**Kick-off: shelf-carrying robot for the regional health supply agency**

The agency is tendering for its medical warehouses. Pickers walk too far, so the shelves must come to them. We will offer a low mobile robot that drives under a storage shelf, lifts it and carries it. Plan for 300 a year.

**Existing site**
- Shelves are 1,000 mm square. The underside is 300 mm above the floor, with 850 mm clear between the corner legs on every side.
- Each shelf has two round sockets underneath, 64 mm across and 25 mm deep, 446 mm apart on a diagonal, and a code at its centre.
- Floor codes lie on a 1,200 mm grid.
- Charging docks have two sprung contacts, 90 and 136 mm above the floor, 48 V, 30 A.
- Floor joints have steps of up to 5 mm. The air is at 5 to 40 °C.

**Performance**
- Carry 500 kg including the shelf, with the centre of mass up to 100 mm off centre and 1.2 m above the floor.
- Raise the shelf's feet at least 15 mm, in no more than 5 s.
- Travel at 1.5 m/s empty and 1.2 m/s loaded, and reach loaded speed within 3 s.
- Turn on the spot inside a 1,200 mm circle. Neighbouring shelves leave no room for a carried shelf to swing, so it must keep its heading. At the picking station any side must face the picker, with a quarter turn taking at most 3 s.
- Run 8 hours on a charge.
- Weigh no more than 200 kg, because the mezzanine allows 700 kg with a full shelf.

**Safety and upkeep**
- Meet ISO 3691-4. People walk in the same aisles, and must be able to stop the robot from either end.
- The agency's own fitters do repairs with hand tools. One person must be able to change the battery in 30 minutes.

**Cost**
- Build cost is at most €12,000 each. Processes and suppliers are open.

The designer's answer:

**What the shelf and the grid dictate**

The robot has 300 mm of height and 850 mm between legs. A 1,000 mm shelf fixed to the body would sweep 1,414 mm when the robot turns, on a 1,200 mm grid. So the shelf rests on a disc that turns against the body. The body is 738 mm wide over its bumpers. Its corners swing on a radius of 525 mm, and the legs' inner corners stand at 601 mm.

At 160 kg estimated, robot and load make 660 kg. A load 100 mm off centre moves the common centre of mass by 100 × 500/660 = 76 mm and puts 490 N m into the lift.

**Keeping the drive wheels on the floor**

Two driven wheels at mid-length, 660 mm apart, steer by their speed difference. Four steered modules would also turn on the spot, but need eight motors. Four castors carry the ends.

Six wheels on a rigid frame would leave some hanging at a floor joint. Sprung drive wheels press with a fixed force, whatever the payload. I use rockers instead. Each side rocker carries a drive wheel and a rear castor, pivoted 200 mm behind the axle, and a cross rocker carries the front castors. The frame stands on three points. The drive wheels and front castors move about 10 mm each way, the rear castors about 7.

With a centred load each drive wheel bears about 840 N and each castor 1,200 N. With the castors swung the worst way, the nearest tipping line is still about 138 mm from the centre.

The rockers are 12 mm S235 plate, laser cut and welded. The worst section, beside the rear castor, sees about 155 MPa against a yield of 235.

**Fitting the wheel drives beside the lift**

A 140 mm motor in line with the wheel would leave 22 mm for its reducer before the lift tower. So right-angle 16:1 reducers turn the motors lengthwise.

Reaching 1.2 m/s in 3 s takes 660 × 0.4 = 264 N, plus about 97 N of rolling drag. That is 16 N m per wheel, against 35 N m rated. The reducer allows 120 N m, and the drive is held to 105. At 1.5 m/s the motor turns at 2,550 rpm of its 3,000.

The axle runs in its own two 6207 bearings, so the reducer carries little besides torque. With 1.4 kN on the wheel the outer bearing sees about 2.9 kN, against 15.3 kN static.

**Lifting round an open centre**

The shelf code and the floor code both lie on the spin axis, so the cameras belong there, and the lift must leave the middle free. Three small screws round the edge would do that, but they must be driven in step or the shelf tilts. I choose one hollow ball screw, 200 mm across with a 180 mm bore. It is made to order and costly, but it needs one motor and no synchronising.

The stroke is 60 mm. The pads meet the shelf after 38 mm, which leaves 22 mm under its feet.

About 40 kg of lift and disc rises with the load, so the force is 5.3 kN. At 20 mm lead and 90% efficiency that is 19 N m at the nut. Through 5:1 gears and a 10:1 reducer the motor gives about 0.4 N m of its 1.27. At 3,000 rpm the lift moves 20 mm/s. A ball screw can run backward, so the motor's brake holds the load. The nut's four-point bearing is rated at 60 kN.

Three 28 mm posts in bronze bushes 91 mm long stop the lift plate from turning and take the tilting moment. Standing, even one post alone would see 490,000/2,155 = 227 MPa, against a yield of about 305 for C45. The bushes stay fully engaged at both ends of travel.

**Turning the shelf**

A 500 kg shelf has an inertia of 500 × (1² + 1²)/12 = 83 kg m². Reaching 90°/s in 0.8 s takes 163 N m, and the drive gives 190 rated and 400 peak through 175:1. At that peak the pinion sees 80 N m and about 2.4 kN, against the reducer's 110 N m and 3 kN.

Lift and disc share one servo type, which serves cost and spares. The disc is 12 mm aluminium at about 9 kg. Steel would weigh 26 kg, out of a 200 kg allowance. Two steel cones enter the shelf's sockets and four rubber pads carry it.

**Frame and covers at 300 a year**

A cast frame needs patterns and a lot of machining. Laser-cut S235 plates with tabs locate themselves for welding. The deck is faced afterwards to 11 mm, because the lift housing needs a flat seat. Its dowel holes are reamed in the same set-up. Reamed together with a housing, they would fit only that one; instead the housing's holes are 0.1 mm wider than the dowels, so any housing fits any frame.

An injection mould for a shell nearly a metre long can't be paid back at this volume. The shell is 3 mm ABS, vacuum formed in a hollow tool and routed. That asks for draft (1°) and round creases (6 mm). ABS grows with heat, so its screws pass through sleeves with 1 mm of room all round. But the front screws hold it lengthwise, and over the 720 mm to the rear side screws it outgrows the frame by about 1.1 mm in 20 K.

Raising the disc would open a gap to the shell. A thin aluminium skirt under the disc's rim keeps it closed, and a hoop on eight pillars stops a hand from pressing the shell's rim down.

**Power, stopping and cables**

A 48 V, 24 Ah iron phosphate pack lies behind the rear door. Brass strips on the door meet the dock's contacts, and a diode and a contactor keep them dead away from it.

Two stop buttons, two contact edges and a forward scanner feed a safety relay, which drops two contactors in series. Nothing scans the rear, so the robot backs only onto its dock, at 0.05 m/s.

The disc motor rises with the lift, so its leads arch over in rolling half loops. Leads to the rockers have slack, and the door's leads have loops and a plug.

**Building and servicing it**

The order is welded frame, rockers with their drives, cameras, shelves and servo drives, lift, slewing ring, electrics, battery, shell, door and disc. The battery leaves through the doorway after two door screws, the plugs and two battery screws. The door's screws go in from behind, through holes in the door, and pull its two lugs against stops on the base plate. If one lug takes a 250 N push on the rear stop button alone, it sees about 185 MPa beside its screw hole against a yield of 235. Servos, reducers, drives and castors are bought units held by screws.

**Check against the brief**

- *Fit under the shelf:* met; 280 mm high over the cones and 738 mm wide.
- *Sockets, codes and dock contacts:* met; cones of 62 mm at 446 mm, cameras on the axis, strips centred at 90 and 136 mm.
- *500 kg:* to be tested. The lift drive, the guide posts, the wheel bearings and the side rockers hold a standing load by calculation; fatigue at the rockers' welds, the posts under braking, the lift plate, the welded frame, the pivots and the cross rocker aren't worked out, and must be before release.
- *Off-centre, high load:* met standing (76 mm against 138); missed in an emergency stop with the load off centre, where the margin can vanish if the brakes grip fully. Weaker wheel brakes must keep it upright; their torque has to be worked out and tested, and the scanner must then stop the robot earlier.
- *Feet raised 15 mm in 5 s:* met; 22 mm, with the full stroke in 3 s.
- *Speeds and 3 s to speed:* met by calculation.
- *Turning circle:* met; 1,050 mm. The disc can turn back at 90°/s to keep a shelf's heading; how closely it does so is to be tested.
- *Quarter turn:* met by calculation, about 1.8 s.
- *5 mm steps:* to be tested when rolling, since the impact isn't worked out. From rest against a step it is missed: two front castors need about 1,400 N, and the drive wheels grip with about 840 N at a friction of 0.5. The rocker pivots must move nearer the axle, to load the drive wheels, and one front castor must stand ahead of the other, so that they climb in turn. How far has to be worked out with the load 100 mm forward, for the grip, and 100 mm back, as the rear tipping line follows.
- *8 hours:* to be tested with a new pack, missed with an aged one. 1,152 Wh at a mean of 140 W is 8.2 h from a new pack, with no reserve for ageing. Aged to 80% it lasts 6.6 h, so the pack must hold at least 30 Ah (8 × 140/0.8/48 = 29), about 3 kg more. That leaves 3% for an estimated mean, so the draw must be measured before the size is fixed; the bay beside the door plug must grow too.
- *5 to 40 °C:* missed by 0.1 mm for the shell's growth, even if it is fitted at about 20 °C, so the holes for its rear side screws must grow from 11 to 12 mm; electronics to be tested.
- *200 kg:* to be weighed. The estimate is 160 kg, and the pieces as designed add up to about 177 kg, or 180 with the larger pack.
- *Battery in 30 minutes:* to be tested. The door's screws are reached from behind; from below, the robot would have to stand on blocks.
- *Repairs with hand tools:* met. The pressed bearings and bushes would need a workshop press, so they come ready pressed in exchange units, which makes spares dearer: rockers with their bushes, hubs with axle and bearings, the disc's gear with its bearing, and the lift housing with its bushes, bearing and gear, whose teeth cover the bearing's retainer screws. All of these come off with screws and circlips.
- *Stop from either end:* missed at the front. One button is on the rear door and one at the front of the roof. The front one lies about 150 mm inside a carried shelf's edge, with some 70 mm of room above it. It must move to the front wall, where room has to be found above the scanner and the shell must still lift off past it.
- *ISO 3691-4:* missed, with the stopping distance still to be tested. Only about a quarter of the weight is on the braked wheels, so grip sets the stopping distance. The contact edges have no overtravel and can't guard travel at speed. Deeper edges must yield further than the robot runs on in a turn, which has to be worked out, at the cost of some turning room, and the charging strips must move out with the rear one to reach the dock. The robot must turn slowly for that, since the shelf's legs leave the edges less than 56 mm a side. The scanner is a plain obstacle scanner; detecting people asks for performance level d, so a safety laser scanner must replace it. In a quarter turn the shelf's corners pass the picker at 0.707 × 1.57 = 1.1 m/s with nothing to guard them, so the agency must still be asked for a barrier or light curtain at the station.
- *€12,000:* not costed; quotes for all parts must be added up first. The formed shell, the laser-cut frame, the passive rockers and the shared servo serve it; the hollow screw works against it.

The model that follows doesn't yet have the weaker wheel brakes, the moved rocker pivots and front castors, the larger pack and its bay, the front stop button in the front wall, the deeper contact edges with the charging strips moved out, the safety laser scanner, or the wider shell holes. All of them hold up its release.

design.py (build123d, millimetres) builds the pieces and their assembly, and ends with product, the parts list, where each made piece names the folder of its shop programs. Its other words: bodies: what moves as one, the first standing still; joins: how the copies of a body hold; joints: a tree, each at 0 in the pose drawn; stops: copies that meet at the end of a range; couples: gears, screws, belts and cables; rolls: how it runs on the floor; cables: drawn only; order: each copy with the way it comes from, and how far; show: about six seconds of the product at work; along: threaded on before the wire is fixed; carries: the load of its use; yearly: how many are made in a year; spec: the ratings, loads, sizes and flows of such a product; drives: what moves each axis; tools: tool points with their payload; unit: two parts of one bought reducer or screw; tolerances: datums, sizes and fits that matter, by piece. Part 1 of 4:

FILE: design.py
"""Warehouse lifting robot: two driven wheels, a hollow lift screw and a turning disc. The charging end faces -y."""
import collections
import functools
import math

from build123d import *


EDGE_BREAK = 0.4  # on cut edges that a hand meets

# Shell
WIDTH, LENGTH, CORNER_R, END_R = 734, 974, 180, 1085  # plan at the skirt's lower edge
SKIRT_Z, SHELL_TOP, DRAFT = 31, 257, 1
SHELL_WALL = 3
NOSE_FLAT = 1.4  # the shell stands on it while its rear is routed
CREASE = [(0, 250), (50, 249), (100, 245), (150, 238), (200, 230), (250, 223), (300, 217), (350, 214), (400, 213), (500, 213)]  # (y, z) of the edge between roof and skirt
CREASE_R, RIM_R, OPENING_R, CROWN = 6, 342, 324, 0.25
LENS_HALF, LENS_Z, LENS_H, LENS_T = 295, 201, 12, 4
LENS_SLOT = (2 * LENS_HALF + 0.8, LENS_H + 0.2)  # with room for the glue
SCAN_HALF, SCAN_Z, SCAN_H = 220, 110, 20  # scanner slot in the front, too low for a hand (ISO 13857)
SKIRT_SCREW_Y, SKIRT_SCREW_Z, SKIRT_HOLE_D = 238, 50, 11  # wide holes let the shell grow with heat
SLEEVE_D, SLEEVE_FLANGE_D, SLEEVE_FLANGE_T, SKIRT_PLAY = 9, 15, 1.2, 0.1  # the screws tighten on sleeves and leave the plastic free
FRONT_STOP, STOP_HEADING, STOP_TILT = (-284, 340, 207), 139, 15  # the button stands square to the roof
POCKET_D, POCKET_H, POCKET_WALL, POCKET_FLOOR = 58, 21, 3, 2
HOOP_BORE, HOOP_W, HOOP_H, HOOP_Z, HOOP_ANGLES = 650, 15, 20, 230, (-67, -22, 22, 79)  # a hoop on pillars carries the roof's rim
HOOP_R, HOOP_TOP = (HOOP_BORE + HOOP_W) / 2, HOOP_Z + HOOP_H
BUMPER_Z, BUMPER_PROUD, WHEEL_GAP = 19, 2, 96
BUMPER_LEADS = [(358, -110), (-358, 110)]

# Rear door; places on it are (x, z)
DOOR_W, DOOR_TOP, DOOR_T, DOOR_GAP, DOOR_CORNER = 358, 186, 2, 1, 2.5
BLOCK_W, BLOCK_H, BLOCK_T, BLOCK_Z, BLOCK_SCREW_X = 136, 78, 8, 113, 58
STRIP_W, STRIP_H, STRIP_T, STRIP_PITCH, STRIP_SCREW_PITCH, STRIP_CHAMFER = 108, 21, 5, 46, 25, 1
REAR_STOP, POWER_BUTTON, SERVICE_PORT, DOCK_SENSOR = (143, 156), (95, 132), (92, 74), (0, 51)
REAR_POCKET_D, REAR_POCKET_DEPTH, BUTTON_HOLE = 48, 24, 22.3
PORT_W, PORT_H, DOCK_SENSOR_D = 18, 40, 18
POCKET_SPIGOT_D, POCKET_SPIGOT_L = 50, 1.5
DOOR_SCREW_X, DOOR_SCREW_Z, DOOR_SCREW_HOLE, KEY_HOLE = 154, 45, 7, 12  # screws and key pass through the door; wide holes in its lugs centre it in the doorway
DOOR_HOLES = [(REAR_STOP, POCKET_SPIGOT_D + 0.2), (POWER_BUTTON, BUTTON_HOLE), (DOCK_SENSOR, DOCK_SENSOR_D + 0.3), *(((x, DOOR_SCREW_Z), KEY_HOLE) for x in (-DOOR_SCREW_X, DOOR_SCREW_X))]
DOOR_WINDOWS = [((0, BLOCK_Z), BLOCK_W + 1, BLOCK_H + 1), (SERVICE_PORT, PORT_W + 0.2, PORT_H + 0.2)]
BACKING_W, BACKING_H, BACKING_T = 148, 92, 5
SILL_T, SILL_W, SILL_Y, SILL_FOOT_W, SILL_FOOT_Y = 6, 356, -448, 34, -410  # it passes through the doorway
ANCHOR_W, ANCHOR_H, ANCHOR_T, DOOR_LUG_T = 16, 36, 14, 10  # stops for the door's lugs, between the battery's way and the castors
TERMINAL_D, TERMINAL_HOLE_D, TERMINAL_L, SPRING_WASHER_T = 10, 10.5, 16, 0.9  # brass sleeves carry the current from strip to lug
RIB_X, RIB_T, RIB_H, RIB_FOOT, RIB_TIP = 175, 4, 145, 56, 10  # they carry the push on stop button and contacts

# Disc
DISC_D, DISC_T, DISC_TOP, WELL_D = 640, 12, 260, 244
DISC_SCREW_R, LEDGE_D, LEDGE_SCREW_R, THROAT_D = 156, 210, 114, 180
PAD_R0, PAD_R1, PAD_SPAN, PAD_CORNER, PAD_T = 186, 272, 70, 30, 2
CONE_R, CONE_D, CONE_H, CONE_LAND, CONE_ANGLE = 223, 62, 20, 4, 135
CONE_SPIGOT_D, CONE_SEAT = 20, 4
PLUG_R, PLUG_D, PLUG_SPREAD, PLUG_SLOT = 240, 15, 5, 2
PLUG_H, PLUG_L = 4, 11.5
GUARD_Z, GUARD_T, GUARD_LAP = 194, 1.5, 6  # a skirt that shuts the gap under the raised disc
REBATE_D = DISC_D - 2 * GUARD_T - 0.4  # with room for the glue
READER_W, READER_T, READER_H, READER_TOP = 48, 26, 56, 238

# Wheels
WHEEL_D, WHEEL_W, WHEEL_FACE, RIM_D = 180, 50, 355, 152
TREAD_T, TREAD_LIP = 7.5, 4  # the tread wraps over the rim's edges
AXLE_Z = WHEEL_D / 2

# Welded frame
FLOOR, BASE_T, BASE_INSET, WEB_T, BAR_T = 30, 6, 12, 6, 12  # FLOOR is the top of the base plate
DECK_Z, DECK_T, DECK_HALF, TONGUE_HALF, TONGUE_TIP, TONGUE_KNEE, TONGUE_Y, TONGUE_R = 144, 11, 118, 52, 36, 188, 262, 36  # 12 plate, faced after welding
TOWER_X, TOWER_REAR, TOWER_FRONT, WELD_LAND, SPINE_X = 109, -211, 113, 9, 27
CROSS_HALF, CROSS_W, CROSS_ROOT, CROSS_KNEE, CROSS_TIP_W, FOOT_SIZE = 328, 100, 125, 235, 62, 96
TAB, TAB_H, TAB_PLAY, SIDE_TABS, END_TABS, SPINE_TABS = 30, 5, 0.3, (-50, 70), (-70, 70), (160, 260)
CABLE_WAY, SIDE_WAYS, SPINE_WAY = (64, 60, 15), (-45, 62), 212
FLOOR_EYE_D, NOTCH_X, NOTCH_HALF, NOTCH_R = 112, 258, 62, 30

# Rockers and castors
ROCKER_X, ROCKER_T, PIVOT_Y, FRONT_Y = 280, 12, -200, 340
ROCKER_SWING, CROSS_SWING = 2.8, 3  # 10 each way at the wheels; the buffers bear before the tail can meet the floor
PIN_D, BUSH_D, BUSH_L, BUSH_FLANGE, BOSS_D, BOSS_L = 25, 32, 20, 3.5, 45, 44
LUG_T, LUG_R, LUG_GAP = 10, 25, 52
CASTOR_D, CASTOR_H, CASTOR_TRAIL, CASTOR_PLATE, CASTOR_PLATE_T, CASTOR_PITCH, CASTOR_ROOM = 75, 100, 24, (92, 76), 6, (74, 58), 152
REAR_CASTOR_X, REAR_CASTOR_Y, FRONT_CASTOR_X, SEAT_W, SEAT_L, SEAT_T = 221, -340, 190, 106, 84, 10
BUFFER_D, BUFFER_H, ROCKER_BUFFERS, CROSS_BUFFER_X = 20, 15, (-405, 84), 80
ROCKER_BACK, ROCKER_EYE_D, ROCKER_EYE_Y = 45, 40, -120
CROSS_BACK, CROSS_BACK_HALF = 50, 150  # the cross rocker's back is level until it is over the castor seats

# Wheel hub, measured outward from the reducer's face
HUB_BORE, HUB_SHAFT, HUB_BEARING_W = 72, 35, 17  # two 6207 bearings
JOURNAL = HUB_SHAFT + 0.01  # k6; the outer rings stand still, and slide into an H7 seat
HUB_D, HUB_FLANGE_D, HUB_FLANGE_T, HUB_END, SEAL_D, SEAL_W = 84, 118, 10, 58, 50, 8
AXLE_FLANGE_D, AXLE_FLANGE_Z, AXLE_FLANGE_T, AXLE_PILOT, WHEEL_SCREW_R, WHEEL_RECESS = 84, 70, 10, 40, 32, 3
REDUCER_X = ROCKER_X - ROCKER_T / 2
HUB_CLIP_Z = ROCKER_T + 2 * HUB_BEARING_W

# Right-angle planetary reducers with their servos (80 and 60 mm servo flanges)
Unit = collections.namedtuple("Unit", "frame flange pilot shaft shaft_l key key_l bolt bolt_r bolt_angle length neck motor motor_l motor_pilot motor_shaft motor_bolt motor_bolt_r ratio")
WHEEL_UNIT = Unit(80, 90, 80, 20, 40, 6, 32, 8, 50, 45, 153, 70, 80, 140, 70, 19, 6, 45, 16)
LIFT_UNIT = Unit(60, 0, 40, 16, 35, 5, 25, 5, 26, 15, 108, 56, 60, 125, 50, 14, 5, 35, 10)
DISC_UNIT = Unit(80, 0, 60, 20, 40, 6, 32, 6, 35, 45, 153, 64, 60, 125, 50, 14, 5, 35, 35)
KEYWAY_DEPTH = {5: 2.3, 6: 2.8}
SHAFT_COLLAR, MOTOR_FLANGE_T, MOTOR_SHAFT_L, CLAMP_WALL = 5, 8, 30, 22

# Lift and slewing ring
STROKE, OVERRUN, WASHER_T, LEAD, SCREW_D = 60, 1, 2, 20, 200  # the rubber washers bear after a free overrun
RACE_D, RACE_OD, RACE_W, RACE_LAP = 250, 290, 20, 6  # four-point bearings; shoulders cover RACE_LAP of a ring
RACE_SPIGOT, RACE_SEAT = RACE_D + 0.03, RACE_OD - 0.04  # k7 and N7: the rings that turn are tight in the steel gears
LINER_SPIGOT, HOUSING_SEAT, NIP = RACE_D - 0.08, RACE_OD + 0.08, 0.2  # f7 and F7: the still rings have room in the aluminium, and are clamped
HOUSING_T, HOUSING_R, HOUSING_REACH, RETAINER_T, RETAINER_R, RETAINER_SCREW_R = 25, 166, 209, 4, 162, 154
NUT_D, NUT_L, NUT_TOP, NUT_FLANGE_D, NUT_FLANGE_T, NUT_SCREW_R = 224, 40, 186, 254, 9, 119
SCREW_FLANGE_D, SCREW_FLANGE_T, REGISTER_D = 246, 8, 190
PLATE_Z, PLATE_T, PLATE_R, PILOT_SEAT, PINION_WAY_D = 197, 15, 150, 3.5, 42
POST_D, POST_PLAY, POST_R, POST_ANGLES, COLLAR_D, COLLAR_T, COLLAR_ROOM = 28, 0.05, 183, (30, 150, 270), 36, 6, 48
POST_FLANGE_D, POST_FLANGE_T, POST_SEAT_D, POST_SEAT, POST_SCREW_R = 54, 7, 55, 6, 21  # each post finds its place in its bush before it is tightened
GUIDE_D, GUIDE_PRESS, GUIDE_HEAD_D, GUIDE_Z, GUIDE_TOP = 35, 0.03, 40, 102, 193
GREASE_Z, GREASE_GROOVE, SCREW_GREASE_Z, SCREW_GREASE_ANGLE, NIPPLE_THREAD = 181, (6, 1), 173, 216, 5.5
DOG_AT, DOG_D, DOG_T, DOG_GAP = (182, 64), 20, 8, 2  # it hangs from the lift plate, before the limit switches
LEAD_IN, REDUCER_GRIP, RETAINER_THREAD, HEAD_SUNK, FLANGE_SCREW_SUNK = 0.8, 8, 10, 6, 9
DISC_REGISTER_D, DISC_REGISTER = 332, 2
MODULE, BACKLASH = 2.5, 0.1
LIFT_TEETH, LIFT_PINION_TEETH, LIFT_ANGLE, LIFT_TEETH_Z = 120, 24, 60, (175, 193)
SLEW_TEETH, SLEW_PINION_TEETH, SLEW_ANGLE, SLEW_TEETH_Z = 140, 28, 125, (218, 238)
PINION_HUB_WALL, PINION_RECESS_D, PINION_WASHER = 8, 27, (5.3, 25, 1.5)
HOUSING_TOP, PLATE_TOP, DISC_Z = DECK_Z + HOUSING_T, PLATE_Z + PLATE_T, DISC_TOP - DISC_T
LIFT_RACE_Z, SLEW_RACE_Z, POST_Z, LEDGE_TOP = HOUSING_TOP - RACE_W, SLEW_TEETH_Z[0], GUIDE_Z - STROKE - OVERRUN - WASHER_T, DISC_Z - 1

# Trays and brackets; a fold line is the (y, z) corners of the sheet's middle
SHEET_T, STOUT_T, TRAY_Z, FOOT_HOLE_D, PILLAR_HOLE_D, STUD_L = 2, 3, 160, 6, 7.5, 6
TRAY_TOP, PILLAR_H = TRAY_Z + SHEET_T, TRAY_Z - FLOOR
DOG_Z = PLATE_Z - PILLAR_H - DOG_T
SHELF_X, SHELF_W, SHELF_Y, SHELF_PILLAR = 213, 110, -238, (12, -72)
SHELF_LINE = [(SHELF_Y - 24, FLOOR + 1), (SHELF_Y + 1, FLOOR + 1), (SHELF_Y + 1, TRAY_Z + 1), (-62, TRAY_Z + 1)]
HEAT_X, HEAT_W, HEAT_Y, DRIVE_Z, DRIVE_DX = 182, 272, 255, 92, 69
HEAT_LINE = [(222, FLOOR + 1.5), (HEAT_Y + 1.5, FLOOR + 1.5), (HEAT_Y + 1.5, TRAY_Z - 1.5), (288, TRAY_Z - 1.5)]
TRAY_HALF, TRAY_Y, TRAY_SCREW_Y, TRAY_SCREW_DX = 245, (266, 432), 277, 50
BRIDGE, BRIDGE_AT, BRIDGE_HOLES = (62, 166), (237, 43), [(8, 7), (8, 75)]
TIE_SLOT, BASE_TIES, TRAY_TIES = (6, 10, 2), [(-325, 170), (-325, 310), (-185, 170), (-73, 170)], [(x, y) for x in (-190, -100, 0, 100, 190) for y in (294, 314)]  # slots for cable ties
BATTERY, BATTERY_Y, BATTERY_EAR = (236, 218, 140), -331, (130, -90)
STRAP_W, STRAP_Y = 40, -270
STRAP_LINE = [(s * y, z) for s in (-1, 1) for y, z in [(146, 1), (120, 1), (120, BATTERY[2] + 2)][::-s]]
COLUMN_W, READER_SCREW_PITCH, FLOOR_READER_Z, GROMMET_AT, GROMMET_D = 56, 30, 90, (0, -45), 14
COLUMN_LINE = [(104, FLOOR + 1.5), (72, FLOOR + 1.5), (72, 104), (READER_T / 2 + 1.5, 104), (READER_T / 2 + 1.5, 208)]
HOOD_MOUTH_D, HOOD_NECK_D, HOOD_WALL, HOOD_TOP, HOOD_PLAY = 76, 58, 2, FLOOR_READER_Z + 3, 0.6  # it parts the floor camera from its light
HOOD_FILLET = 1.5  # inside; the outside has one wall more
STOP_BRACKET_W, STOP_BRACKET_T, STOP_FLANGE, STOP_FOOT_Y = 48, 4, (26, -22), 42
BRACKET_W, BRACKET_FOOT, BRACKET_HOLES = 36, 32, [(-9, 22), (9, 22)]
SCANNER_Y, SCANNER_SIZE, SCANNER_SCREW_Z = 451, 60, 72
BOARD, BOARD_AT, BOARD_T, LIGHT_BOARD, LIGHT_EYE_D, STANDOFF_H = (120, 80), (165, 372), 1.6, 128, 80, 15
PANEL_PLUGS, LIGHT_PLUG = {"supply": (-39, 30), "strip": (-40, -30), "floor light": (-22, -30), "contactor": (-4, -30), "button": (15, -30), "dock": (35, -30)}, (57, -36)
SWITCH_D, SWITCH_HOLE_D, SWITCH_L, SWITCH_GAP, SWITCH_REACH, SWITCH_SET = 12, 12.5, 60, 2.5, 26, 3

# Bought boxes: length, width, height, pitch of the two screws; and their places
EAR_T = 3
DRIVE, CONTROLLER, RELAY, CONVERTER = (106, 84, 32, 120), (160, 96, 40, 174), (60, 90, 45, 74), (74, 74, 32, 88)
CONTACTOR, FUSE, BUSBAR, GYRO = (42, 42, 46, 56), (70, 28, 26, 84), (44, 34, 56, 58), (34, 24, 14, 48)
BRAKE_RESISTOR, PRECHARGE, DIODE = (90, 30, 20, 104), (30, 14, 14, 44), (38, 22, 16, 52)
COVER_PLUG, DOOR_PLUG, COVER_PLUG_AT, DOOR_PLUG_AT, DIODE_AT = (28, 18, 24, 42), (58, 22, 70, 72), (-330, -305), (-133, -362), (-85, -461)
CONTROLLER_AT, RELAY_AT, BUSBAR_AT, GYRO_AT, BRAKE_RESISTOR_AT = (-148, 382), (2, 376), (0, 243), (0, -80), (300, 325)
FUSE_Z, MAIN_CONTACTORS_Y, PRECHARGE_X, CHARGE_CONTACTOR_Y, CONVERTER_Y = 130, (-160, -103), 44, -192, -125
DRIVE_SOCKETS, CONTROLLER_SOCKETS, CONTROLLER_SOCKET_Z = range(-40, 41, 16), range(-63, 64, 18), 20
TERMINAL_NUT_H, TONGUE_T, BARREL_D, BARREL_END = 3.2, 1, 7, 21
STUD_R, STUD_D, BATTERY_PLUG, BATTERY_PLUG_Y = 11, 10, 70, -400  # the plug is pulled through the doorway, to isolate the pack
STOP_RISE, STOP_DEPTH, BUTTON_DEPTH, PORT_DEPTH, DOCK_SENSOR_DEPTH = 39, 47, 28, 18, 24

# ISO metric screws: pitch, clearance hole, and the cap head's diameter, key and counterbore
PITCH = {3: 0.5, 4: 0.7, 5: 0.8, 6: 1, 8: 1.25, 10: 1.5}
CLEAR = {3: 3.4, 4: 4.5, 5: 5.5, 6: 6.6, 8: 9, 10: 11}
HEAD = {3: 5.5, 4: 7, 5: 8.5, 6: 10, 8: 13, 10: 16}
KEY = {3: 2.5, 4: 3, 5: 4, 6: 5, 8: 6, 10: 8}
COUNTERBORE = {5: 9.5, 6: 11, 8: 15}
BUTTON_HEAD = {6: 10.5, 8: 14}  # ISO 7380
SUNK_HEAD = 2.24  # ISO 10642 head, in diameters
CLINCH = {3: (4.2, 6.3, 1.5), 4: (5.4, 7.9, 2)}  # hole, body, height
CIRCLIP = {25: (23.9, 1.2, 1.3), 35: (33, 1.5, 1.6), 72: (75, 2.5, 2.65)}  # DIN 471 and 472: groove, thickness, groove width
DOWEL_D, DOWEL_SEAT, DOWEL_WAY = 8, 7.98, 8.1  # any lift housing drops over any deck's dowels


def polar(r, angle):
    return (r * math.cos(math.radians(angle)), r * math.sin(math.radians(angle)))


def circle_of(r, count, first=0):
    return [polar(r, first + 360 * k / count) for k in range(count)]


def both_sides(*points):
    return [(side * x, y) for side in SIDES for x, y in points]


def corners(x, y):
    return both_sides((x / 2, -y / 2), (x / 2, y / 2))


def ears(box, at=(0, 0), angle=0):
    return [(at[0] + x, at[1] + y) for x, y in circle_of(box[3] / 2, 2, angle)]


def spots(frame, points, z=0):
    return [frame * Pos(x, y, z) for x, y in points]


def on_plan(places):
    return [(place.position.X, place.position.Y) for place in places]


def sag(half_chord):
    """How far the bowed end falls away over that distance."""
    return END_R - math.sqrt(END_R**2 - half_chord**2)


def lean(z):
    """How far the skirt has leant in at that height."""
    return (z - SKIRT_Z) * math.tan(math.radians(DRAFT))


def on_door(x, z):
    """A place on the door's face, in the door's frame; its z points outward."""
    return Pos(0, z - SKIRT_Z, -END_R) * Rot(0, math.degrees(math.asin(x / END_R)), 0) * Pos(0, 0, END_R)


def on_rear(x, z, inset):
    """A place so far inside the rear wall's face; its y points inward."""
    return Pos(0, END_R - LENGTH / 2, z) * Rot(0, 0, math.degrees(math.asin(x / END_R))) * Pos(0, lean(z) + inset - END_R)


def motor_seat(unit):
    """The motor's flange, in its reducer's frame."""
    return Plane((unit.neck, 0, unit.frame / 2 - unit.length), (0, 0, 1), (-1, 0, 0)).location


def flange_holes(unit):
    return circle_of(unit.bolt_r, 4, unit.bolt_angle)


def pinion_place(teeth, pinion_teeth, angle, z):
    """A pinion at that angle round its gear, turned into mesh."""
    return Pos(*polar(MODULE * (teeth + pinion_teeth) / 2, angle), z) * Rot(0, 0, angle + 180 + (180 + angle * teeth) / pinion_teeth)


# Frames and hole patterns that pieces share; left comes before right
SIDES, CENTRE = (-1, 1), [(0, 0)]
HERE, FLIP = Location(), Rot(180, 0, 0)
DOOR = Pos(0, -LENGTH / 2, SKIRT_Z) * Rot(90 - DRAFT, 0, 0)
BLOCK = DOOR * Pos(0, BLOCK_Z - SKIRT_Z, -DOOR_T - sag(BACKING_W / 2))
RIBS = [on_rear(side * RIB_X, FLOOR + SILL_T, DOOR_T) for side in SIDES]
STRIPS = [(0, STRIP_PITCH / 2), (0, -STRIP_PITCH / 2)]
STRIP_SCREWS = [(k * STRIP_SCREW_PITCH, y) for _, y in STRIPS for k in (-1, 0, 1)]
STRIP_ENDS = [(x, y) for x, y in STRIP_SCREWS if x]  # the middle screws are the terminals
AXLES = [Plane((side * REDUCER_X, 0, AXLE_Z), (0, -1, 0), (side, 0, 0)).location for side in SIDES]
PIVOTS = [*(Plane((side * ROCKER_X, PIVOT_Y, AXLE_Z), (0, side, 0), (side, 0, 0)).location for side in SIDES), Plane((0, FRONT_Y, AXLE_Z), (-1, 0, 0), (0, 1, 0)).location]
LUGS = [pivot * Pos(0, 0, side * (LUG_GAP + LUG_T) / 2) for pivot in PIVOTS for side in SIDES]
CASTORS = both_sides((REAR_CASTOR_X, REAR_CASTOR_Y)) + both_sides((FRONT_CASTOR_X, FRONT_Y))
BUFFERS = both_sides(*((ROCKER_X, y) for y in ROCKER_BUFFERS)) + both_sides((CROSS_BUFFER_X, FRONT_Y))
LIFT_PINION = pinion_place(LIFT_TEETH, LIFT_PINION_TEETH, LIFT_ANGLE, DECK_Z)
SLEW_PINION = pinion_place(SLEW_TEETH, SLEW_PINION_TEETH, SLEW_ANGLE, PLATE_Z)
LIFT_DRIVE, SLEW_DRIVE = Pos(LIFT_PINION.position), Pos(SLEW_PINION.position) * Rot(0, 0, 180)
HUB_SCREWS, WHEEL_SCREWS, POST_SCREWS = flange_holes(WHEEL_UNIT), circle_of(WHEEL_SCREW_R, 6, 30), circle_of(POST_SCREW_R, 4, 45)
GUIDES = [Rot(0, 0, angle) * Pos(POST_R, 0) for angle in POST_ANGLES]
POSTS, BUSHES = on_plan(GUIDES), [guide * Rot(0, 0, 40) for guide in GUIDES]
BUSH_NIPPLE = Pos(GUIDE_HEAD_D / 2, 0, GREASE_Z) * Rot(0, 90, 0)
SCREW_NIPPLE = Rot(0, 0, SCREW_GREASE_ANGLE) * Pos(THROAT_D / 2 - 0.2, 0, SCREW_GREASE_Z) * Rot(0, -90, 0)  # reached down the well
HOUSING_SCREWS, DOWELS = both_sides((50, -182), (92, -156), (40, 178), (14, 194)), [(-72, -170), (0, 176)]
RETAINER_SCREWS, KEEPER_SCREWS, NUT_SCREWS = circle_of(RETAINER_SCREW_R, 12), circle_of(NUT_SCREW_R, 16), circle_of(NUT_SCREW_R, 8, 22.5)
FLANGE_SCREWS, LEDGE_SCREWS, DISC_SCREWS = circle_of(LEDGE_SCREW_R, 8), circle_of(LEDGE_SCREW_R, 8, 22.5), circle_of(DISC_SCREW_R, 12, 15)
CONES, EYE_HOLES = circle_of(CONE_R, 2, CONE_ANGLE), circle_of(CONE_R, 2, CONE_ANGLE + 90)
PLUGS = [p for side in SIDES for p in circle_of(PLUG_R, 2, CONE_ANGLE + 90 + side * PLUG_SPREAD)]
HOME_SWITCH = polar(CONE_R, POST_ANGLES[1])  # it sees the cones' screws
SHELVES, HEAT_PLATES = [Pos(side * SHELF_X, 0) for side in SIDES], [Pos(side * HEAT_X, 0) for side in SIDES]
FUSE_SEAT = Pos(0, SHELF_Y, FUSE_Z) * Rot(90, 0, 0)  # on a shelf's back, clear of the disc
BRIDGES = [Pos(side * BRIDGE_AT[0], BRIDGE_AT[1], TRAY_Z + SHEET_T / 2) * Rot(0, 90 - 90 * side, 0) for side in SIDES]
SHELF_FEET, HEAT_FEET, COLUMN_FEET, STRAP_FEET = both_sides((40, SHELF_Y - 15)), both_sides((120, 234)), both_sides((16, 93)), [(0, -136), (0, 136)]
DRIVES = [plate * Pos(side * DRIVE_DX, HEAT_Y, DRIVE_Z) * Rot(90, 0, 0) for plate in HEAT_PLATES for side in SIDES]
BASE_TIE_SLOTS = [(x + side * 12, y) for x, y in BASE_TIES for side in SIDES]
TRAY_SCREWS = both_sides((TRAY_SCREW_DX, TRAY_SCREW_Y))
WELL_PILLARS, SHELF_PILLARS, TRAY_PILLARS = both_sides((74, 0)), both_sides((SHELF_X + SHELF_PILLAR[0], SHELF_PILLAR[1])), both_sides((48, 412))
PILLARS = WELL_PILLARS + SHELF_PILLARS + TRAY_PILLARS + on_plan(p for bridge in BRIDGES for p in spots(bridge, BRIDGE_HOLES))
HOOP_PILLARS = both_sides(*(polar(HOOP_R, angle) for angle in HOOP_ANGLES))
BOARD_HOLES, LIGHT_HOLES = corners(BOARD[0] - 10, BOARD[1] - 10), corners(LIGHT_BOARD - 12, LIGHT_BOARD - 12)
STRAP = Pos(0, STRAP_Y, FLOOR) * Rot(0, 0, 90)
READERS = [Pos(0, 0, READER_TOP), Pos(0, 0, FLOOR_READER_Z) * Rot(0, 180, 0)]
READER_BACK = Pos(0, READER_T / 2, 12 - READER_H) * Rot(-90, 0, 0)
SKIRT_SEATS = [*(Pos(side * WIDTH / 2, y, SKIRT_Z) * Rot(0, 0, 90 * side) * Rot(90 - DRAFT, 0, 0) * Pos(0, SKIRT_SCREW_Z - SKIRT_Z) for side in SIDES for y in (-SKIRT_SCREW_Y, SKIRT_SCREW_Y)),
               *(Rot(0, 0, 180) * DOOR * on_door(side * 110, SKIRT_SCREW_Z + 0.1) for side in SIDES)]  # the two in front
BRACKET_SEAT = Rot(90 - DRAFT, 0, 0) * Pos(0, SKIRT_SCREW_Z - FLOOR - 0.05, SHELL_WALL + SKIRT_PLAY)  # that seat in its bracket's frame
SHELL_BRACKETS = [seat * BRACKET_SEAT.inverse() for seat in SKIRT_SEATS]
STOP_BRACKET = Pos(*FRONT_STOP[:2], FLOOR) * Rot(0, 0, STOP_HEADING - 90)
STOP_SEAT = Pos(0, 0, FRONT_STOP[2] - FLOOR) * Rot(-STOP_TILT, 0, 0)  # the pocket's floor, in its bracket's frame
STOP_FEET, ROOF_HOLE = both_sides((14, STOP_FOOT_Y)), on_plan([STOP_BRACKET * STOP_SEAT * Pos(0, 0, POCKET_H + SHELL_WALL)])[0]
SWITCH_BRACKET = Pos(DOG_AT[0] + DOG_D / 2 + DOG_GAP + SWITCH_REACH + SHEET_T, DOG_AT[1], FLOOR) * Rot(0, 0, 90)
SWITCH_HOLES = [(0, DOG_Z - FLOOR + rise) for rise in (-OVERRUN / 2, DOG_T + STROKE + OVERRUN / 2)]  # the dog's leading edge trips each switch within the overrun
SCANNER_BRACKET, SCANNER_HOLES = Pos(0, SCANNER_Y - SCANNER_SIZE / 2, FLOOR) * Rot(0, 0, 180), both_sides((10, SCANNER_SCREW_Z - FLOOR))
UPRIGHT = Rot(90, 0, 0)  # a bracket's outer face, in its frame
DOOR_ANCHORS = [Pos(side * DOOR_SCREW_X, SILL_FOOT_Y, FLOOR) * UPRIGHT for side in SIDES]  # where lug and anchor meet
BASE_SCREWS = {"column": spots(HERE, COLUMN_FEET, FLOOR + STOUT_T),
               "heat plate": [p for plate in HEAT_PLATES for p in spots(plate, HEAT_FEET, FLOOR + STOUT_T)],
               "shelf": [p for shelf in SHELVES for p in spots(shelf, SHELF_FEET, FLOOR + SHEET_T)],
               "strap": spots(STRAP, STRAP_FEET, SHEET_T),
               "battery": spots(Pos(0, BATTERY_Y), both_sides(BATTERY_EAR), FLOOR + EAR_T),
               "switch": spots(SWITCH_BRACKET, BRACKET_HOLES, SHEET_T),
               "bracket": [p for bracket in (*SHELL_BRACKETS, SCANNER_BRACKET) for p in spots(bracket, BRACKET_HOLES, SHEET_T)]}


# ---------------------------------------------------------------- features that many pieces use
def half_section(points):
    with BuildSketch(Plane.XZ) as section:
        Polygon(*points, align=None)
    return section.sketch


def eased(*points):
    """The (radius, z) corners of a turned section; a third number chamfers that corner."""
    out = []
    for before, corner, after in zip(points[-1:] + points, points, points[1:] + points[:1]):
        here = Vector(*corner[:2])
        out += [corner] if len(corner) == 2 else [tuple(here + (Vector(*p[:2]) - here).normalized() * corner[2])[:2] for p in (before, after)]
    return out


def rounds(points, d, z0, z1, frame=HERE, mode=Mode.ADD):
    with Locations(*spots(frame, points, (z0 + z1) / 2)):
        Cylinder(d / 2, abs(z1 - z0), mode=mode)


def holes(points, d, z0, z1, frame=HERE):
    rounds(points, d, z0, z1, frame, Mode.SUBTRACT)


def blocks(points, length, width, z0, z1, frame=HERE, mode=Mode.ADD):
    with Locations(*spots(frame, points, (z0 + z1) / 2)):
        Box(length, width, abs(z1 - z0), mode=mode)


def counterbores(points, d, z, depth):
    with Locations(*spots(HERE, points, z)):
        CounterBoreHole(CLEAR[d] / 2, COUNTERBORE[d] / 2, depth)


def countersinks(points, d, z, frame=HERE):
    with Locations(*spots(frame, points, z)):
        CounterSinkHole(CLEAR[d] / 2, SUNK_HEAD * d / 2, counter_sink_angle=90)


def break_mouths(points, d, z):
    """Chamfers the mouths of holes in a top face."""
    with Locations(*spots(HERE, points, z - EDGE_BREAK / 2)):
        Cone(d / 2, d / 2 + EDGE_BREAK, EDGE_BREAK, mode=Mode.SUBTRACT)


def pierce(points, d):
    with Locations(*points):
        Circle(d / 2, mode=Mode.SUBTRACT)


def windows(points, length, width, r=0):
    with Locations(*points):
        RectangleRounded(length, width, r, mode=Mode.SUBTRACT) if r else Rectangle(length, width, mode=Mode.SUBTRACT)


def tabs(along, y):
    with Locations(*((x, y) for x in along)):
        Rectangle(TAB, 2 * TAB_H)


def arm(to, width):
    """Adds an arm from the centre to that point."""
    with Locations(Pos(to[0] / 2, to[1] / 2) * Rot(0, 0, math.degrees(math.atan2(to[1], to[0])))):
        SlotCenterToCenter(math.hypot(*to), width)


def inside_corners(sketch):
    face = sketch.face()
    return [v for v in face.vertices() if sum(face.is_inside(Vector(v) + Vector(*p)) for p in circle_of(0.5, 72, 1)) > 38]


def fold(line, thickness):
    """The section of a folded strip, with an inside radius of one thickness."""
    with BuildSketch(Plane.YZ) as section:
        with BuildLine() as middle:
            FilletPolyline(*line, radius=1.5 * thickness)
        trace(middle.edges(), thickness)
    return section.sketch


def gear_outline(teeth):
    """20 degree involute teeth, the first on +x."""
    pitch_r, pressure = MODULE * teeth / 2, math.radians(20)
    base_r, root_r, tip_r = pitch_r * math.cos(pressure), pitch_r - 1.25 * MODULE, pitch_r + MODULE

    def half(r):
        roll = math.acos(min(base_r / r, 1))
        return math.degrees((math.pi * MODULE / 2 - BACKLASH) / (2 * pitch_r) + math.tan(pressure) - pressure - math.tan(roll) + roll)
    foot_r, step = max(base_r, root_r), 360 / teeth
    with BuildLine() as tooth:
        for side in SIDES:
            ThreePointArc(*(polar(r, side * half(r)) for r in (foot_r, pitch_r, tip_r)))
            if foot_r > root_r:
                Line(polar(root_r, side * half(root_r)), polar(foot_r, side * half(foot_r)))
        ThreePointArc(*(polar(tip_r, k * half(tip_r)) for k in (-1, 0, 1)))
        ThreePointArc(*(polar(root_r, a) for a in (half(root_r), step / 2, step - half(root_r))))
    return Face(Wire([edge.rotate(Axis.Z, k * step) for k in range(teeth) for edge in tooth.edges()]))


# ---------------------------------------------------------------- shell and door
def plan(inset=0):
    """The body's outline: straight flanks, bowed ends, round corners."""
    with BuildSketch() as outline:
        Rectangle(WIDTH - 2 * inset, 2 * LENGTH)
        for end in (1, -1):
            with Locations((0, end * (LENGTH / 2 - END_R))):
                Circle(END_R - inset, mode=Mode.INTERSECT)
        fillet(outline.vertices(), CORNER_R - inset)
    return outline.sketch


def crease_height(y):
    (y0, z0), (y1, z1) = next(pair for pair in zip(CREASE, CREASE[1:]) if pair[1][0] >= abs(y))
    return z0 + (z1 - z0) * (abs(y) - y0) / (y1 - y0)


@functools.cache
def roof():
    """The crowned surface that falls from the rim round the disc to the crease."""
    edge = plan(lean(CREASE[-1][1])).wire()
    rays = [Vector(*way) for way in circle_of(1, 36, 90)]
    ends = [edge.distance_to_with_closest_points(Edge.make_line((0, 0), ray * LENGTH))[1] for ray in rays]
    rings = []
    for t in (-0.1, 0.35, 0.8, 1.25):
        fall = (1 - CROWN) * t + CROWN * t * t
        points = [ray * RIM_R * (1 - t) + end * t + Vector(0, 0, SHELL_TOP - (SHELL_TOP - crease_height(end.Y)) * fall) for ray, end in zip(rays, ends)]
        rings.append(Wire([Edge.make_spline(points, periodic=True, parameters=list(range(len(rays) + 1)))]))
    return Shell.make_loft(rings).face()


@functools.cache
def skin(wall=0, bottom=SKIRT_Z, crease_r=CREASE_R):
    """The solid outer form, or with a wall the room inside it."""
    with BuildPart() as form:
        extrude(Pos(0, 0, bottom) * plan(lean(bottom) + wall), SHELL_TOP - wall - bottom, taper=DRAFT)
    halves = form.part.solid().split(Pos(0, 0, -1.04 * wall) * roof(), Keep.ALL)  # the roof slopes, so it drops a little more than the wall
    with BuildPart() as form:
        add(max(halves, key=lambda half: half.volume))
        skirt = [f for f in form.faces() if f.bounding_box().min.Z < bottom + 1]
        top = [f for f in form.faces() if f not in skirt]
        fillet([e for f in top for e in f.edges() if any(e in s.edges() for s in skirt)], crease_r - wall)
    return form.part


def doorway():
    with BuildSketch() as opening:
        with Locations((0, DOOR_TOP + DOOR_GAP)):
            RectangleRounded(DOOR_W + 2 * DOOR_GAP, DOOR_TOP - SKIRT_Z + 10, DOOR_CORNER + DOOR_GAP, align=(Align.CENTER, Align.MAX))
    return opening.sketch


def make_shell():
    with BuildPart() as shell:
        add(skin())
        add(skin(SHELL_WALL, 0), mode=Mode.SUBTRACT)
        with BuildSketch(Plane.XY.offset(FRONT_STOP[2])):
            Circle(OPENING_R)
            with Locations(ROOF_HOLE):
                Circle(POCKET_D / 2)
        extrude(amount=SHELL_TOP, mode=Mode.SUBTRACT)
        with BuildSketch(Plane.XZ.offset(LENGTH / 2 - 80)):  # light slot and doorway
            with Locations((0, LENS_Z)):
                SlotOverall(*LENS_SLOT)
            add(doorway())
        extrude(amount=90, mode=Mode.SUBTRACT)
        with BuildSketch(Plane.XZ.offset(80 - LENGTH / 2)):
            with Locations((0, SCAN_Z)):
                SlotOverall(2 * SCAN_HALF, SCAN_H)
        extrude(amount=-90, mode=Mode.SUBTRACT)
        split(bisect_by=Plane.XZ.offset(NOSE_FLAT - LENGTH / 2))
        for seat in SKIRT_SEATS:
            holes(CENTRE, SKIRT_HOLE_D, 1, -SHELL_WALL - 1, seat)
    return shell.part


SLEEVE_SECTION = eased((CLEAR[4] / 2, -SHELL_WALL - SKIRT_PLAY), (SLEEVE_D / 2, -SHELL_WALL - SKIRT_PLAY, 0.3), (SLEEVE_D / 2, 0), (SLEEVE_FLANGE_D / 2, 0), (SLEEVE_FLANGE_D / 2, SLEEVE_FLANGE_T), (CLEAR[4] / 2, SLEEVE_FLANGE_T))


def make_shell_sleeve():
    with BuildPart() as sleeve:
        revolve(half_section(SLEEVE_SECTION), Axis.Z)
        countersinks(CENTRE, 4, SLEEVE_FLANGE_T)
    return sleeve.part


def make_roof_hoop():
    with BuildPart() as hoop:
        with BuildSketch():
            Circle(HOOP_BORE / 2 + HOOP_W)
            pierce(CENTRE, HOOP_BORE)
        extrude(amount=HOOP_H)
        countersinks(HOOP_PILLARS, 6, HOOP_H)
    return hoop.part


FRONT_POCKET_SECTION = eased((BUTTON_HOLE / 2, -POCKET_FLOOR), (POCKET_D / 2 + POCKET_WALL, -POCKET_FLOOR, 1), (POCKET_D / 2 + POCKET_WALL, POCKET_H, 0.5), (POCKET_D / 2, POCKET_H, 0.5), (POCKET_D / 2, 0), (BUTTON_HOLE / 2, 0))


def make_front_pocket():
    with BuildPart() as pocket:
        revolve(half_section(FRONT_POCKET_SECTION), Axis.Z)
    return pocket.part


def rear_band(inset, thickness, half, height):
    """A strip along the rear wall, about z = 0."""
    with BuildPart() as band:
        with BuildSketch():
            add(plan(inset))
            add(plan(inset + thickness), mode=Mode.SUBTRACT)
            with Locations((0, -LENGTH / 2)):
                Rectangle(2 * half, LENGTH / 2, mode=Mode.INTERSECT)
        extrude(amount=height / 2, both=True)
    return band.part


def lens_end(side):
    """The plane across the lens at the centre of its round end; its normal points outward."""
    corner = Vector(WIDTH / 2 - CORNER_R, END_R - LENGTH / 2 - math.sqrt((END_R - CORNER_R)**2 - (WIDTH / 2 - CORNER_R)**2))
    r = CORNER_R - lean(LENS_Z)
    angle = math.asin((LENS_HALF - corner.X) / r) - LENS_H / 2 / (r - LENS_T / 2)
    out = Vector(side * math.sin(angle), -math.cos(angle))
    return Plane(Vector(side * corner.X, corner.Y) + out * r, (side * math.cos(angle), math.sin(angle), 0), out)


def make_light_lens():
    with BuildPart() as lens:
        add(rear_band(lean(LENS_Z), LENS_T, LENS_HALF + LENS_T, LENS_H))
        with BuildSketch(*(lens_end(side) for side in SIDES)):
            Rectangle(3 * LENS_H, 2 * LENS_H, align=(Align.MIN, Align.CENTER))
            Circle(LENS_H / 2 + 0.01, mode=Mode.SUBTRACT)
        extrude(amount=3 * LENS_T, both=True, mode=Mode.SUBTRACT)
    return lens.part


def make_led_strip():
    return rear_band(lean(LENS_Z) + LENS_T, 4, LENS_HALF - LENS_H, 10)


def make_bumper():
    with BuildPart() as bumper:
        extrude(Pos(0, 0, BUMPER_Z) * plan(-BUMPER_PROUD), FLOOR - BUMPER_Z)
        fillet(bumper.edges().group_by(Axis.Z)[0] + bumper.edges().group_by(Axis.Z)[-1], 2)
        extrude(Pos(0, 0, FLOOR - BASE_T) * plan(BASE_INSET), BASE_T, mode=Mode.SUBTRACT)
        extrude(plan(BASE_INSET + 3), FLOOR, mode=Mode.SUBTRACT)
        split(bisect_by=Plane.XZ.offset(WHEEL_GAP))
    return bumper.part


def door_rims(door):
    """The outline of the door's outer face, and the mouths round the stop button and the two key holes; bezels and the contact block cover its other edges."""
    face = door.faces().sort_by(SortBy.AREA)[-2:].sort_by(Axis.Z)[-1]
    mouths = face.inner_wires().sort_by(Axis.X)
    return face.outer_wire(), mouths[0], mouths[-2], mouths[-1]


def make_door():
    height = DOOR_TOP - SKIRT_Z
    with BuildPart() as door:
        with BuildSketch(Plane.XZ):
            with Locations((0, -END_R)):
                Circle(END_R)
                Circle(END_R - DOOR_T, mode=Mode.SUBTRACT)
        extrude(amount=-height)
        with BuildSketch():
            with Locations((0, height / 2)):
                RectangleRounded(DOOR_W, height, DOOR_CORNER)
        extrude(amount=30, both=True, mode=Mode.INTERSECT)
        for place, d in DOOR_HOLES:
            holes(CENTRE, d, 5, -5, on_door(*place))
        for place, w, h in DOOR_WINDOWS:
            blocks(CENTRE, w, h, 5, -10, on_door(*place), Mode.SUBTRACT)
        chamfer([edge for wire in door_rims(door.part) for edge in wire.edges()], EDGE_BREAK)
    return door.part


def make_door_sill():
    with BuildPart() as sill:
        with BuildSketch() as outline:
            add(plan(DOOR_T + lean(FLOOR + SILL_T)))
            with Locations((0, SILL_FOOT_Y)):
                Rectangle(SILL_W, 100, align=(Align.CENTER, Align.MAX), mode=Mode.INTERSECT)
            windows([(0, SILL_FOOT_Y)], SILL_W - 2 * SILL_FOOT_W, 2 * (SILL_FOOT_Y - SILL_Y), 4)
            fillet(outline.vertices().group_by(Axis.Y)[-1], 4)
            pierce(ears(DIODE, DIODE_AT), 4)
        extrude(amount=SILL_T)
    return sill.part


def make_door_rib():
    top = lean(SKIRT_Z + RIB_H)
    with BuildPart() as rib:
        with BuildSketch() as outline:
            Polygon((0, 0), (RIB_FOOT, 0), (RIB_FOOT, RIB_TIP), (top + RIB_TIP, RIB_H), (top, RIB_H), align=None)
            fillet(outline.vertices().group_by(Axis.Y)[-1].sort_by(Axis.X)[-1], 4)
        extrude(amount=RIB_T / 2, both=True)
    return rib.part


def make_door_lug():
    """It stands on the sill, in its anchor's frame."""
    with BuildPart() as lug:
        blocks([(0, (SILL_T + ANCHOR_H) / 2)], ANCHOR_W, ANCHOR_H - SILL_T, 0, DOOR_LUG_T)
        holes([(0, DOOR_SCREW_Z - FLOOR)], DOOR_SCREW_HOLE, 0, DOOR_LUG_T)
    return lug.part


def make_door_anchor():
    with BuildPart() as anchor:
        blocks([(0, ANCHOR_H / 2)], ANCHOR_W, ANCHOR_H, 0, -ANCHOR_T)
        holes([(0, DOOR_SCREW_Z - FLOOR)], 6, 0, -ANCHOR_T)
    return anchor.part


def make_block_backing():
    with BuildPart() as backing:
        with BuildSketch():
            RectangleRounded(BACKING_W, BACKING_H, 3)
            windows(CENTRE, 2 * STRIP_SCREW_PITCH + 30, STRIP_PITCH + 24, 6)
            pierce(both_sides((BLOCK_SCREW_X, 0)), 5)
        extrude(amount=-BACKING_T)
    return backing.part


def make_contact_block():
    with BuildPart() as block:
        with BuildSketch():
            RectangleRounded(BLOCK_W, BLOCK_H, 2)
        extrude(amount=BLOCK_T)
        holes(STRIP_ENDS, CLEAR[4], 0, BLOCK_T)
        holes(STRIPS, TERMINAL_HOLE_D, 0, BLOCK_T)
        countersinks(both_sides((BLOCK_SCREW_X, 0)), 5, BLOCK_T)
    return block.part


def make_charging_strip():
    with BuildPart() as strip:
        with BuildSketch():
            RectangleRounded(STRIP_W, STRIP_H, 3)
        extrude(amount=STRIP_T)
        chamfer(strip.edges().group_by(Axis.Z)[-1], STRIP_CHAMFER)
        countersinks([(x, 0) for x, _ in STRIP_SCREWS[:3]], 4, STRIP_T)
    return strip.part


TERMINAL_SECTION = eased((CLEAR[4] / 2, 0), (TERMINAL_D / 2, 0, 0.3), (TERMINAL_D / 2, TERMINAL_L), (CLEAR[4] / 2, TERMINAL_L))
POCKET_SHOULDER = REAR_POCKET_DEPTH - DOOR_T - sag(REAR_POCKET_D / 2 + POCKET_WALL)
REAR_POCKET_SECTION = eased((BUTTON_HOLE / 2, -POCKET_WALL), (REAR_POCKET_D / 2 + POCKET_WALL, -POCKET_WALL, 1), (REAR_POCKET_D / 2 + POCKET_WALL, POCKET_SHOULDER), (POCKET_SPIGOT_D / 2, POCKET_SHOULDER),
                            (POCKET_SPIGOT_D / 2, POCKET_SHOULDER + POCKET_SPIGOT_L, 0.3), (REAR_POCKET_D / 2, POCKET_SHOULDER + POCKET_SPIGOT_L), (REAR_POCKET_D / 2, 0), (BUTTON_HOLE / 2, 0))


def make_terminal_sleeve():
    with BuildPart() as sleeve:
        revolve(half_section(TERMINAL_SECTION), Axis.Z)
    return sleeve.part


def make_rear_pocket():
    with BuildPart() as pocket:
        revolve(half_section(REAR_POCKET_SECTION), Axis.Z)
    return pocket.part


# ---------------------------------------------------------------- frame
LENGTHWISE_SLOTS = both_sides(*((TOWER_X, y) for y in SIDE_TABS), *((SPINE_X, y) for y in SPINE_TABS))
CROSSWISE_SLOTS = [(x, y) for x in END_TABS for y in (TOWER_REAR, TOWER_FRONT)]
TAB_SLOTS, BASE_OPENINGS = LENGTHWISE_SLOTS + CROSSWISE_SLOTS, CASTORS + CENTRE + BASE_TIE_SLOTS


def openings(face, points):
    """The rims of a level face's openings at those places."""
    return [wire for wire in face.inner_wires() if any(math.dist(point, tuple(wire.bounding_box().center())[:2]) < 1 for point in points)]


def make_base_plate():
    with BuildPart() as base:
        with BuildSketch():
            add(plan(BASE_INSET))
            windows(both_sides((WHEEL_FACE, 0)), 2 * WHEEL_W + 12, 2 * WHEEL_GAP, 6)
            windows(both_sides((WHEEL_FACE, 0)), 2 * (WHEEL_FACE - NOTCH_X), 2 * NOTCH_HALF, NOTCH_R)
            pierce(CASTORS, CASTOR_ROOM)
            pierce(CENTRE, FLOOR_EYE_D)
            windows(LENGTHWISE_SLOTS, WEB_T + TAB_PLAY, TAB + TAB_PLAY)
            windows(CROSSWISE_SLOTS, TAB + TAB_PLAY, WEB_T + TAB_PLAY)
            pierce(BUFFERS + PILLARS + HOOP_PILLARS, 6)
            pierce(on_plan(p for group in BASE_SCREWS.values() for p in group) + on_plan(spots(STOP_BRACKET, STOP_FEET)), 5)
            pierce(ears(GYRO, GYRO_AT) + ears(BRAKE_RESISTOR, BRAKE_RESISTOR_AT, 90) + ears(COVER_PLUG, COVER_PLUG_AT, 90) + ears(DOOR_PLUG, DOOR_PLUG_AT, 90), 4)
            pierce(LIGHT_HOLES, 3)
            windows(BASE_TIE_SLOTS, *TIE_SLOT)
        extrude(amount=-BASE_T)
        under, *_, top = base.faces().sort_by(Axis.Z)
        rims = [top.outer_wire(), *openings(top, BASE_OPENINGS), *under.wires()]
        chamfer([edge for rim in rims for edge in rim.edges()], EDGE_BREAK)
    return base.part


def make_cross_member():
    """About the line of the pivots; its middle lies ahead of the battery."""
    half = [(CROSS_ROOT, 0), (CROSS_KNEE, -CROSS_TIP_W / 2), (CROSS_HALF, -CROSS_TIP_W / 2), (CROSS_HALF, CROSS_TIP_W / 2), (CROSS_ROOT, CROSS_W)]
    with BuildPart() as member:
        with BuildSketch() as outline:
            Polygon(*half, *((-x, y) for x, y in half[::-1]), align=None)
            windows([(0, 0)], COLLAR_ROOM, COLLAR_ROOM - 2 * (PIVOT_Y + POST_R), 20)
            fillet([v for v in outline.vertices() if abs(v.X) > COLLAR_ROOM or v.Y < 1], 6)
            windows([(x, 0) for x, _ in on_plan(LUGS[:4])], LUG_T + TAB_PLAY, TAB + TAB_PLAY)
        extrude(amount=BAR_T)
    return member.part


def make_pivot_foot():
    with BuildPart() as foot:
        with BuildSketch():
            RectangleRounded(FOOT_SIZE, FOOT_SIZE, 6)
            windows([(0, y - FRONT_Y) for _, y in on_plan(LUGS[4:])], TAB + TAB_PLAY, LUG_T + TAB_PLAY)
        extrude(amount=BAR_T)
    return foot.part


WEB_H = DECK_Z - DECK_T - FLOOR


def make_side_web():
    with BuildPart() as web:
        with BuildSketch():
            with Locations(((TOWER_REAR + TOWER_FRONT) / 2, WEB_H / 2)):
                Rectangle(TOWER_FRONT - TOWER_REAR + 2 * WELD_LAND, WEB_H)
            tabs(SIDE_TABS, 0)
            windows([(PIVOT_Y + CROSS_W / 2, 0)], CROSS_W + 1, 2 * BAR_T + TAB_PLAY)
            windows([(y, WEB_H / 2) for y in SIDE_WAYS], *CABLE_WAY)
        extrude(amount=WEB_T / 2, both=True)
    return web.part


def make_end_web():
    with BuildPart() as web:
        with BuildSketch():
            Rectangle(2 * TOWER_X - WEB_T, WEB_H, align=(Align.CENTER, Align.MIN))
            tabs(END_TABS, 0)
            windows([(0, WEB_H / 2)], 30, 60, 12)
        extrude(amount=WEB_T / 2, both=True)
    return web.part


def make_spine():
    rear, front = TOWER_FRONT + WEB_T / 2, FRONT_Y - LUG_GAP / 2 - LUG_T
    with BuildPart() as spine:
        with BuildSketch():
            Polygon((rear, 0), (front, 0), (front, 45), (TONGUE_Y, WEB_H), (rear, WEB_H), align=None)
            tabs(SPINE_TABS, 0)
            windows([(FRONT_Y, 0)], FOOT_SIZE + 1, 2 * BAR_T + TAB_PLAY)
            windows([(SPINE_WAY, WEB_H / 2)], *CABLE_WAY)
        extrude(amount=WEB_T / 2, both=True)
    return spine.part


def make_deck():
    half = [(TONGUE_HALF, 0), (TONGUE_HALF, TONGUE_KNEE), (TONGUE_TIP, TONGUE_Y)]
    with BuildPart() as deck:
        with BuildSketch() as outline:
            with Locations((0, (TOWER_REAR + TOWER_FRONT) / 2)):
                Rectangle(2 * DECK_HALF, TOWER_FRONT - TOWER_REAR + 2 * WELD_LAND)
            Polygon(*half, *((-x, y) for x, y in half[::-1]), align=None)
            fillet([v for v in outline.vertices() if v not in inside_corners(outline.sketch_local)], 5)
            fillet(inside_corners(outline.sketch_local), TONGUE_R)
            pierce(CENTRE, SCREW_D + 8)
            pierce(POSTS[2:], COLLAR_ROOM)
            pierce(HOUSING_SCREWS, 10)
            pierce(DOWELS, DOWEL_SEAT)
            pierce(ears(BUSBAR, BUSBAR_AT), 4)
        extrude(amount=-DECK_T)
    return deck.part


def make_pivot_lug():
    foot = FLOOR + BAR_T - AXLE_Z
    with BuildPart() as lug:
        with BuildSketch():
            Circle(LUG_R)
            Rectangle(2 * LUG_R, -foot, align=(Align.CENTER, Align.MAX))
            tabs([0], foot)
            pierce(CENTRE, PIN_D)
        extrude(amount=LUG_T / 2, both=True)
    return lug.part


# ---------------------------------------------------------------- rockers
def heel(distance, swing):
    """How far under the pivot a rocker's edge lies, to meet a buffer at that distance after that swing."""
    return (AXLE_Z - FLOOR - BUFFER_H) * math.cos(math.radians(swing)) - (distance + BUFFER_D / 2) * math.sin(math.radians(swing))

def make_side_rocker():
    """About the wheel's axis; x runs forward."""
    (rear, front), arch = ROCKER_BUFFERS, CASTOR_H - AXLE_Z - 8
    tail, toe = rear - BUFFER_D / 2 - 6, rear + BUFFER_D / 2
    rear_heel, front_heel = (-heel(abs(y - PIVOT_Y), ROCKER_SWING) for y in ROCKER_BUFFERS)
    with BuildPart() as rocker:
        with BuildSketch() as outline:
            Polygon((tail, rear_heel), (toe, rear_heel), (toe + 10, arch), (PIVOT_Y - 70, arch), (PIVOT_Y - 40, rear_heel), (0, rear_heel), (0, front_heel), (front + 20, front_heel), (front + 20, 0),
                    (0, ROCKER_BACK), (REAR_CASTOR_Y - 20, ROCKER_BACK), (tail, 20), align=None)
            Circle(HUB_FLANGE_D / 2 + 3)
            fillet(outline.vertices(), 6)
            pierce(CENTRE, WHEEL_UNIT.pilot)
            pierce(HUB_SCREWS, CLEAR[8])
            pierce([(PIVOT_Y, 0)], BOSS_D + 0.2)
            pierce([(ROCKER_EYE_Y, 5)], ROCKER_EYE_D)
        extrude(amount=ROCKER_T / 2, both=True)
    return rocker.part


def make_cross_rocker():
    """Each castor seat lies in a step, so the plate keeps its depth where the castor twists it."""
    low, seat, end = -heel(CROSS_BUFFER_X, CROSS_SWING), CASTOR_H + SEAT_T - AXLE_Z, FRONT_CASTOR_X + SEAT_W / 2 - 8
    step = FRONT_CASTOR_X - SEAT_W / 2 - TAB_PLAY
    half = [(CROSS_BUFFER_X + 18, low), (step, seat - SEAT_T - WELD_LAND), (step, seat), (end, seat), (end, seat + 18), (CROSS_BACK_HALF, CROSS_BACK)]
    with BuildPart() as rocker:
        with BuildSketch() as outline:
            Polygon(*half, *((-x, y) for x, y in half[::-1]), align=None)
            fillet([v for v in outline.vertices() if not math.isclose(abs(v.X), step)], 6)
            pierce(CENTRE, BOSS_D + 0.2)
            pierce(both_sides((70, 4)), 44)
        extrude(amount=ROCKER_T / 2, both=True)
    return rocker.part


def make_castor_seat():
    with BuildPart() as seat:
        with BuildSketch():
            RectangleRounded(SEAT_W, SEAT_L, 5)
            pierce(corners(*CASTOR_PITCH), 8)
        extrude(amount=SEAT_T)
    return seat.part


def make_gusset():
    with BuildPart() as gusset:
        with BuildSketch():
            Polygon((7, 0), (75, 0), (75, 4), (8, 24), (0, 24), (0, 7), align=None)
        extrude(amount=WEB_T / 2, both=True)
    return gusset.part


BOSS_SECTION = eased((BUSH_D / 2, -BOSS_L / 2, 0.8), (BOSS_D / 2, -BOSS_L / 2, 1), (BOSS_D / 2, BOSS_L / 2, 1), (BUSH_D / 2, BOSS_L / 2, 0.8))
PIN_GRIP, PIN_R, PIN_PLAY = LUG_GAP / 2 + LUG_T, PIN_D / 2 - 0.025, 0.8  # the end play outlasts the scatter of the welded lugs
PIN_CLIP_Z = -PIN_GRIP - PIN_PLAY - CIRCLIP[PIN_D][2]
PIN_SECTION = eased((0, -PIN_GRIP - 6), (PIN_R, -PIN_GRIP - 6, 1), (PIN_R, PIN_CLIP_Z), (CIRCLIP[PIN_D][0] / 2, PIN_CLIP_Z), (CIRCLIP[PIN_D][0] / 2, -PIN_GRIP - PIN_PLAY), (PIN_R, -PIN_GRIP - PIN_PLAY),
                    (PIN_R, PIN_GRIP), (15.5, PIN_GRIP), (15.5, PIN_GRIP + 5, 1), (0, PIN_GRIP + 5))


def make_pivot_boss():
    with BuildPart() as boss:
        revolve(half_section(BOSS_SECTION), Axis.Z)
    return boss.part


def make_pivot_pin():
    with BuildPart() as pin:
        revolve(half_section(PIN_SECTION), Axis.Z)
    return pin.part


# ---------------------------------------------------------------- wheel drive
WHEEL_OUT = WHEEL_FACE - REDUCER_X
RIM = [(r, side * (WHEEL_W / 2 - z)) for side in SIDES for r, z in [(WHEEL_D / 2 - TREAD_T, TREAD_LIP), (RIM_D / 2, TREAD_LIP), (RIM_D / 2, 0)][::side]]
HUB_SECTION = eased((32, 4, 0.5), (WHEEL_UNIT.pilot / 2 - 0.02, 4, 0.8), (WHEEL_UNIT.pilot / 2 - 0.02, ROCKER_T), (HUB_FLANGE_D / 2, ROCKER_T, 0.5), (HUB_FLANGE_D / 2, ROCKER_T + HUB_FLANGE_T, 0.5),
                    (HUB_D / 2, ROCKER_T + HUB_FLANGE_T), (HUB_D / 2, HUB_END, 1), (HUB_BORE / 2, HUB_END, 1), (HUB_BORE / 2, HUB_CLIP_Z + CIRCLIP[HUB_BORE][2]),
                    (CIRCLIP[HUB_BORE][0] / 2, HUB_CLIP_Z + CIRCLIP[HUB_BORE][2]), (CIRCLIP[HUB_BORE][0] / 2, HUB_CLIP_Z), (HUB_BORE / 2, HUB_CLIP_Z), (HUB_BORE / 2, ROCKER_T), (32, ROCKER_T))
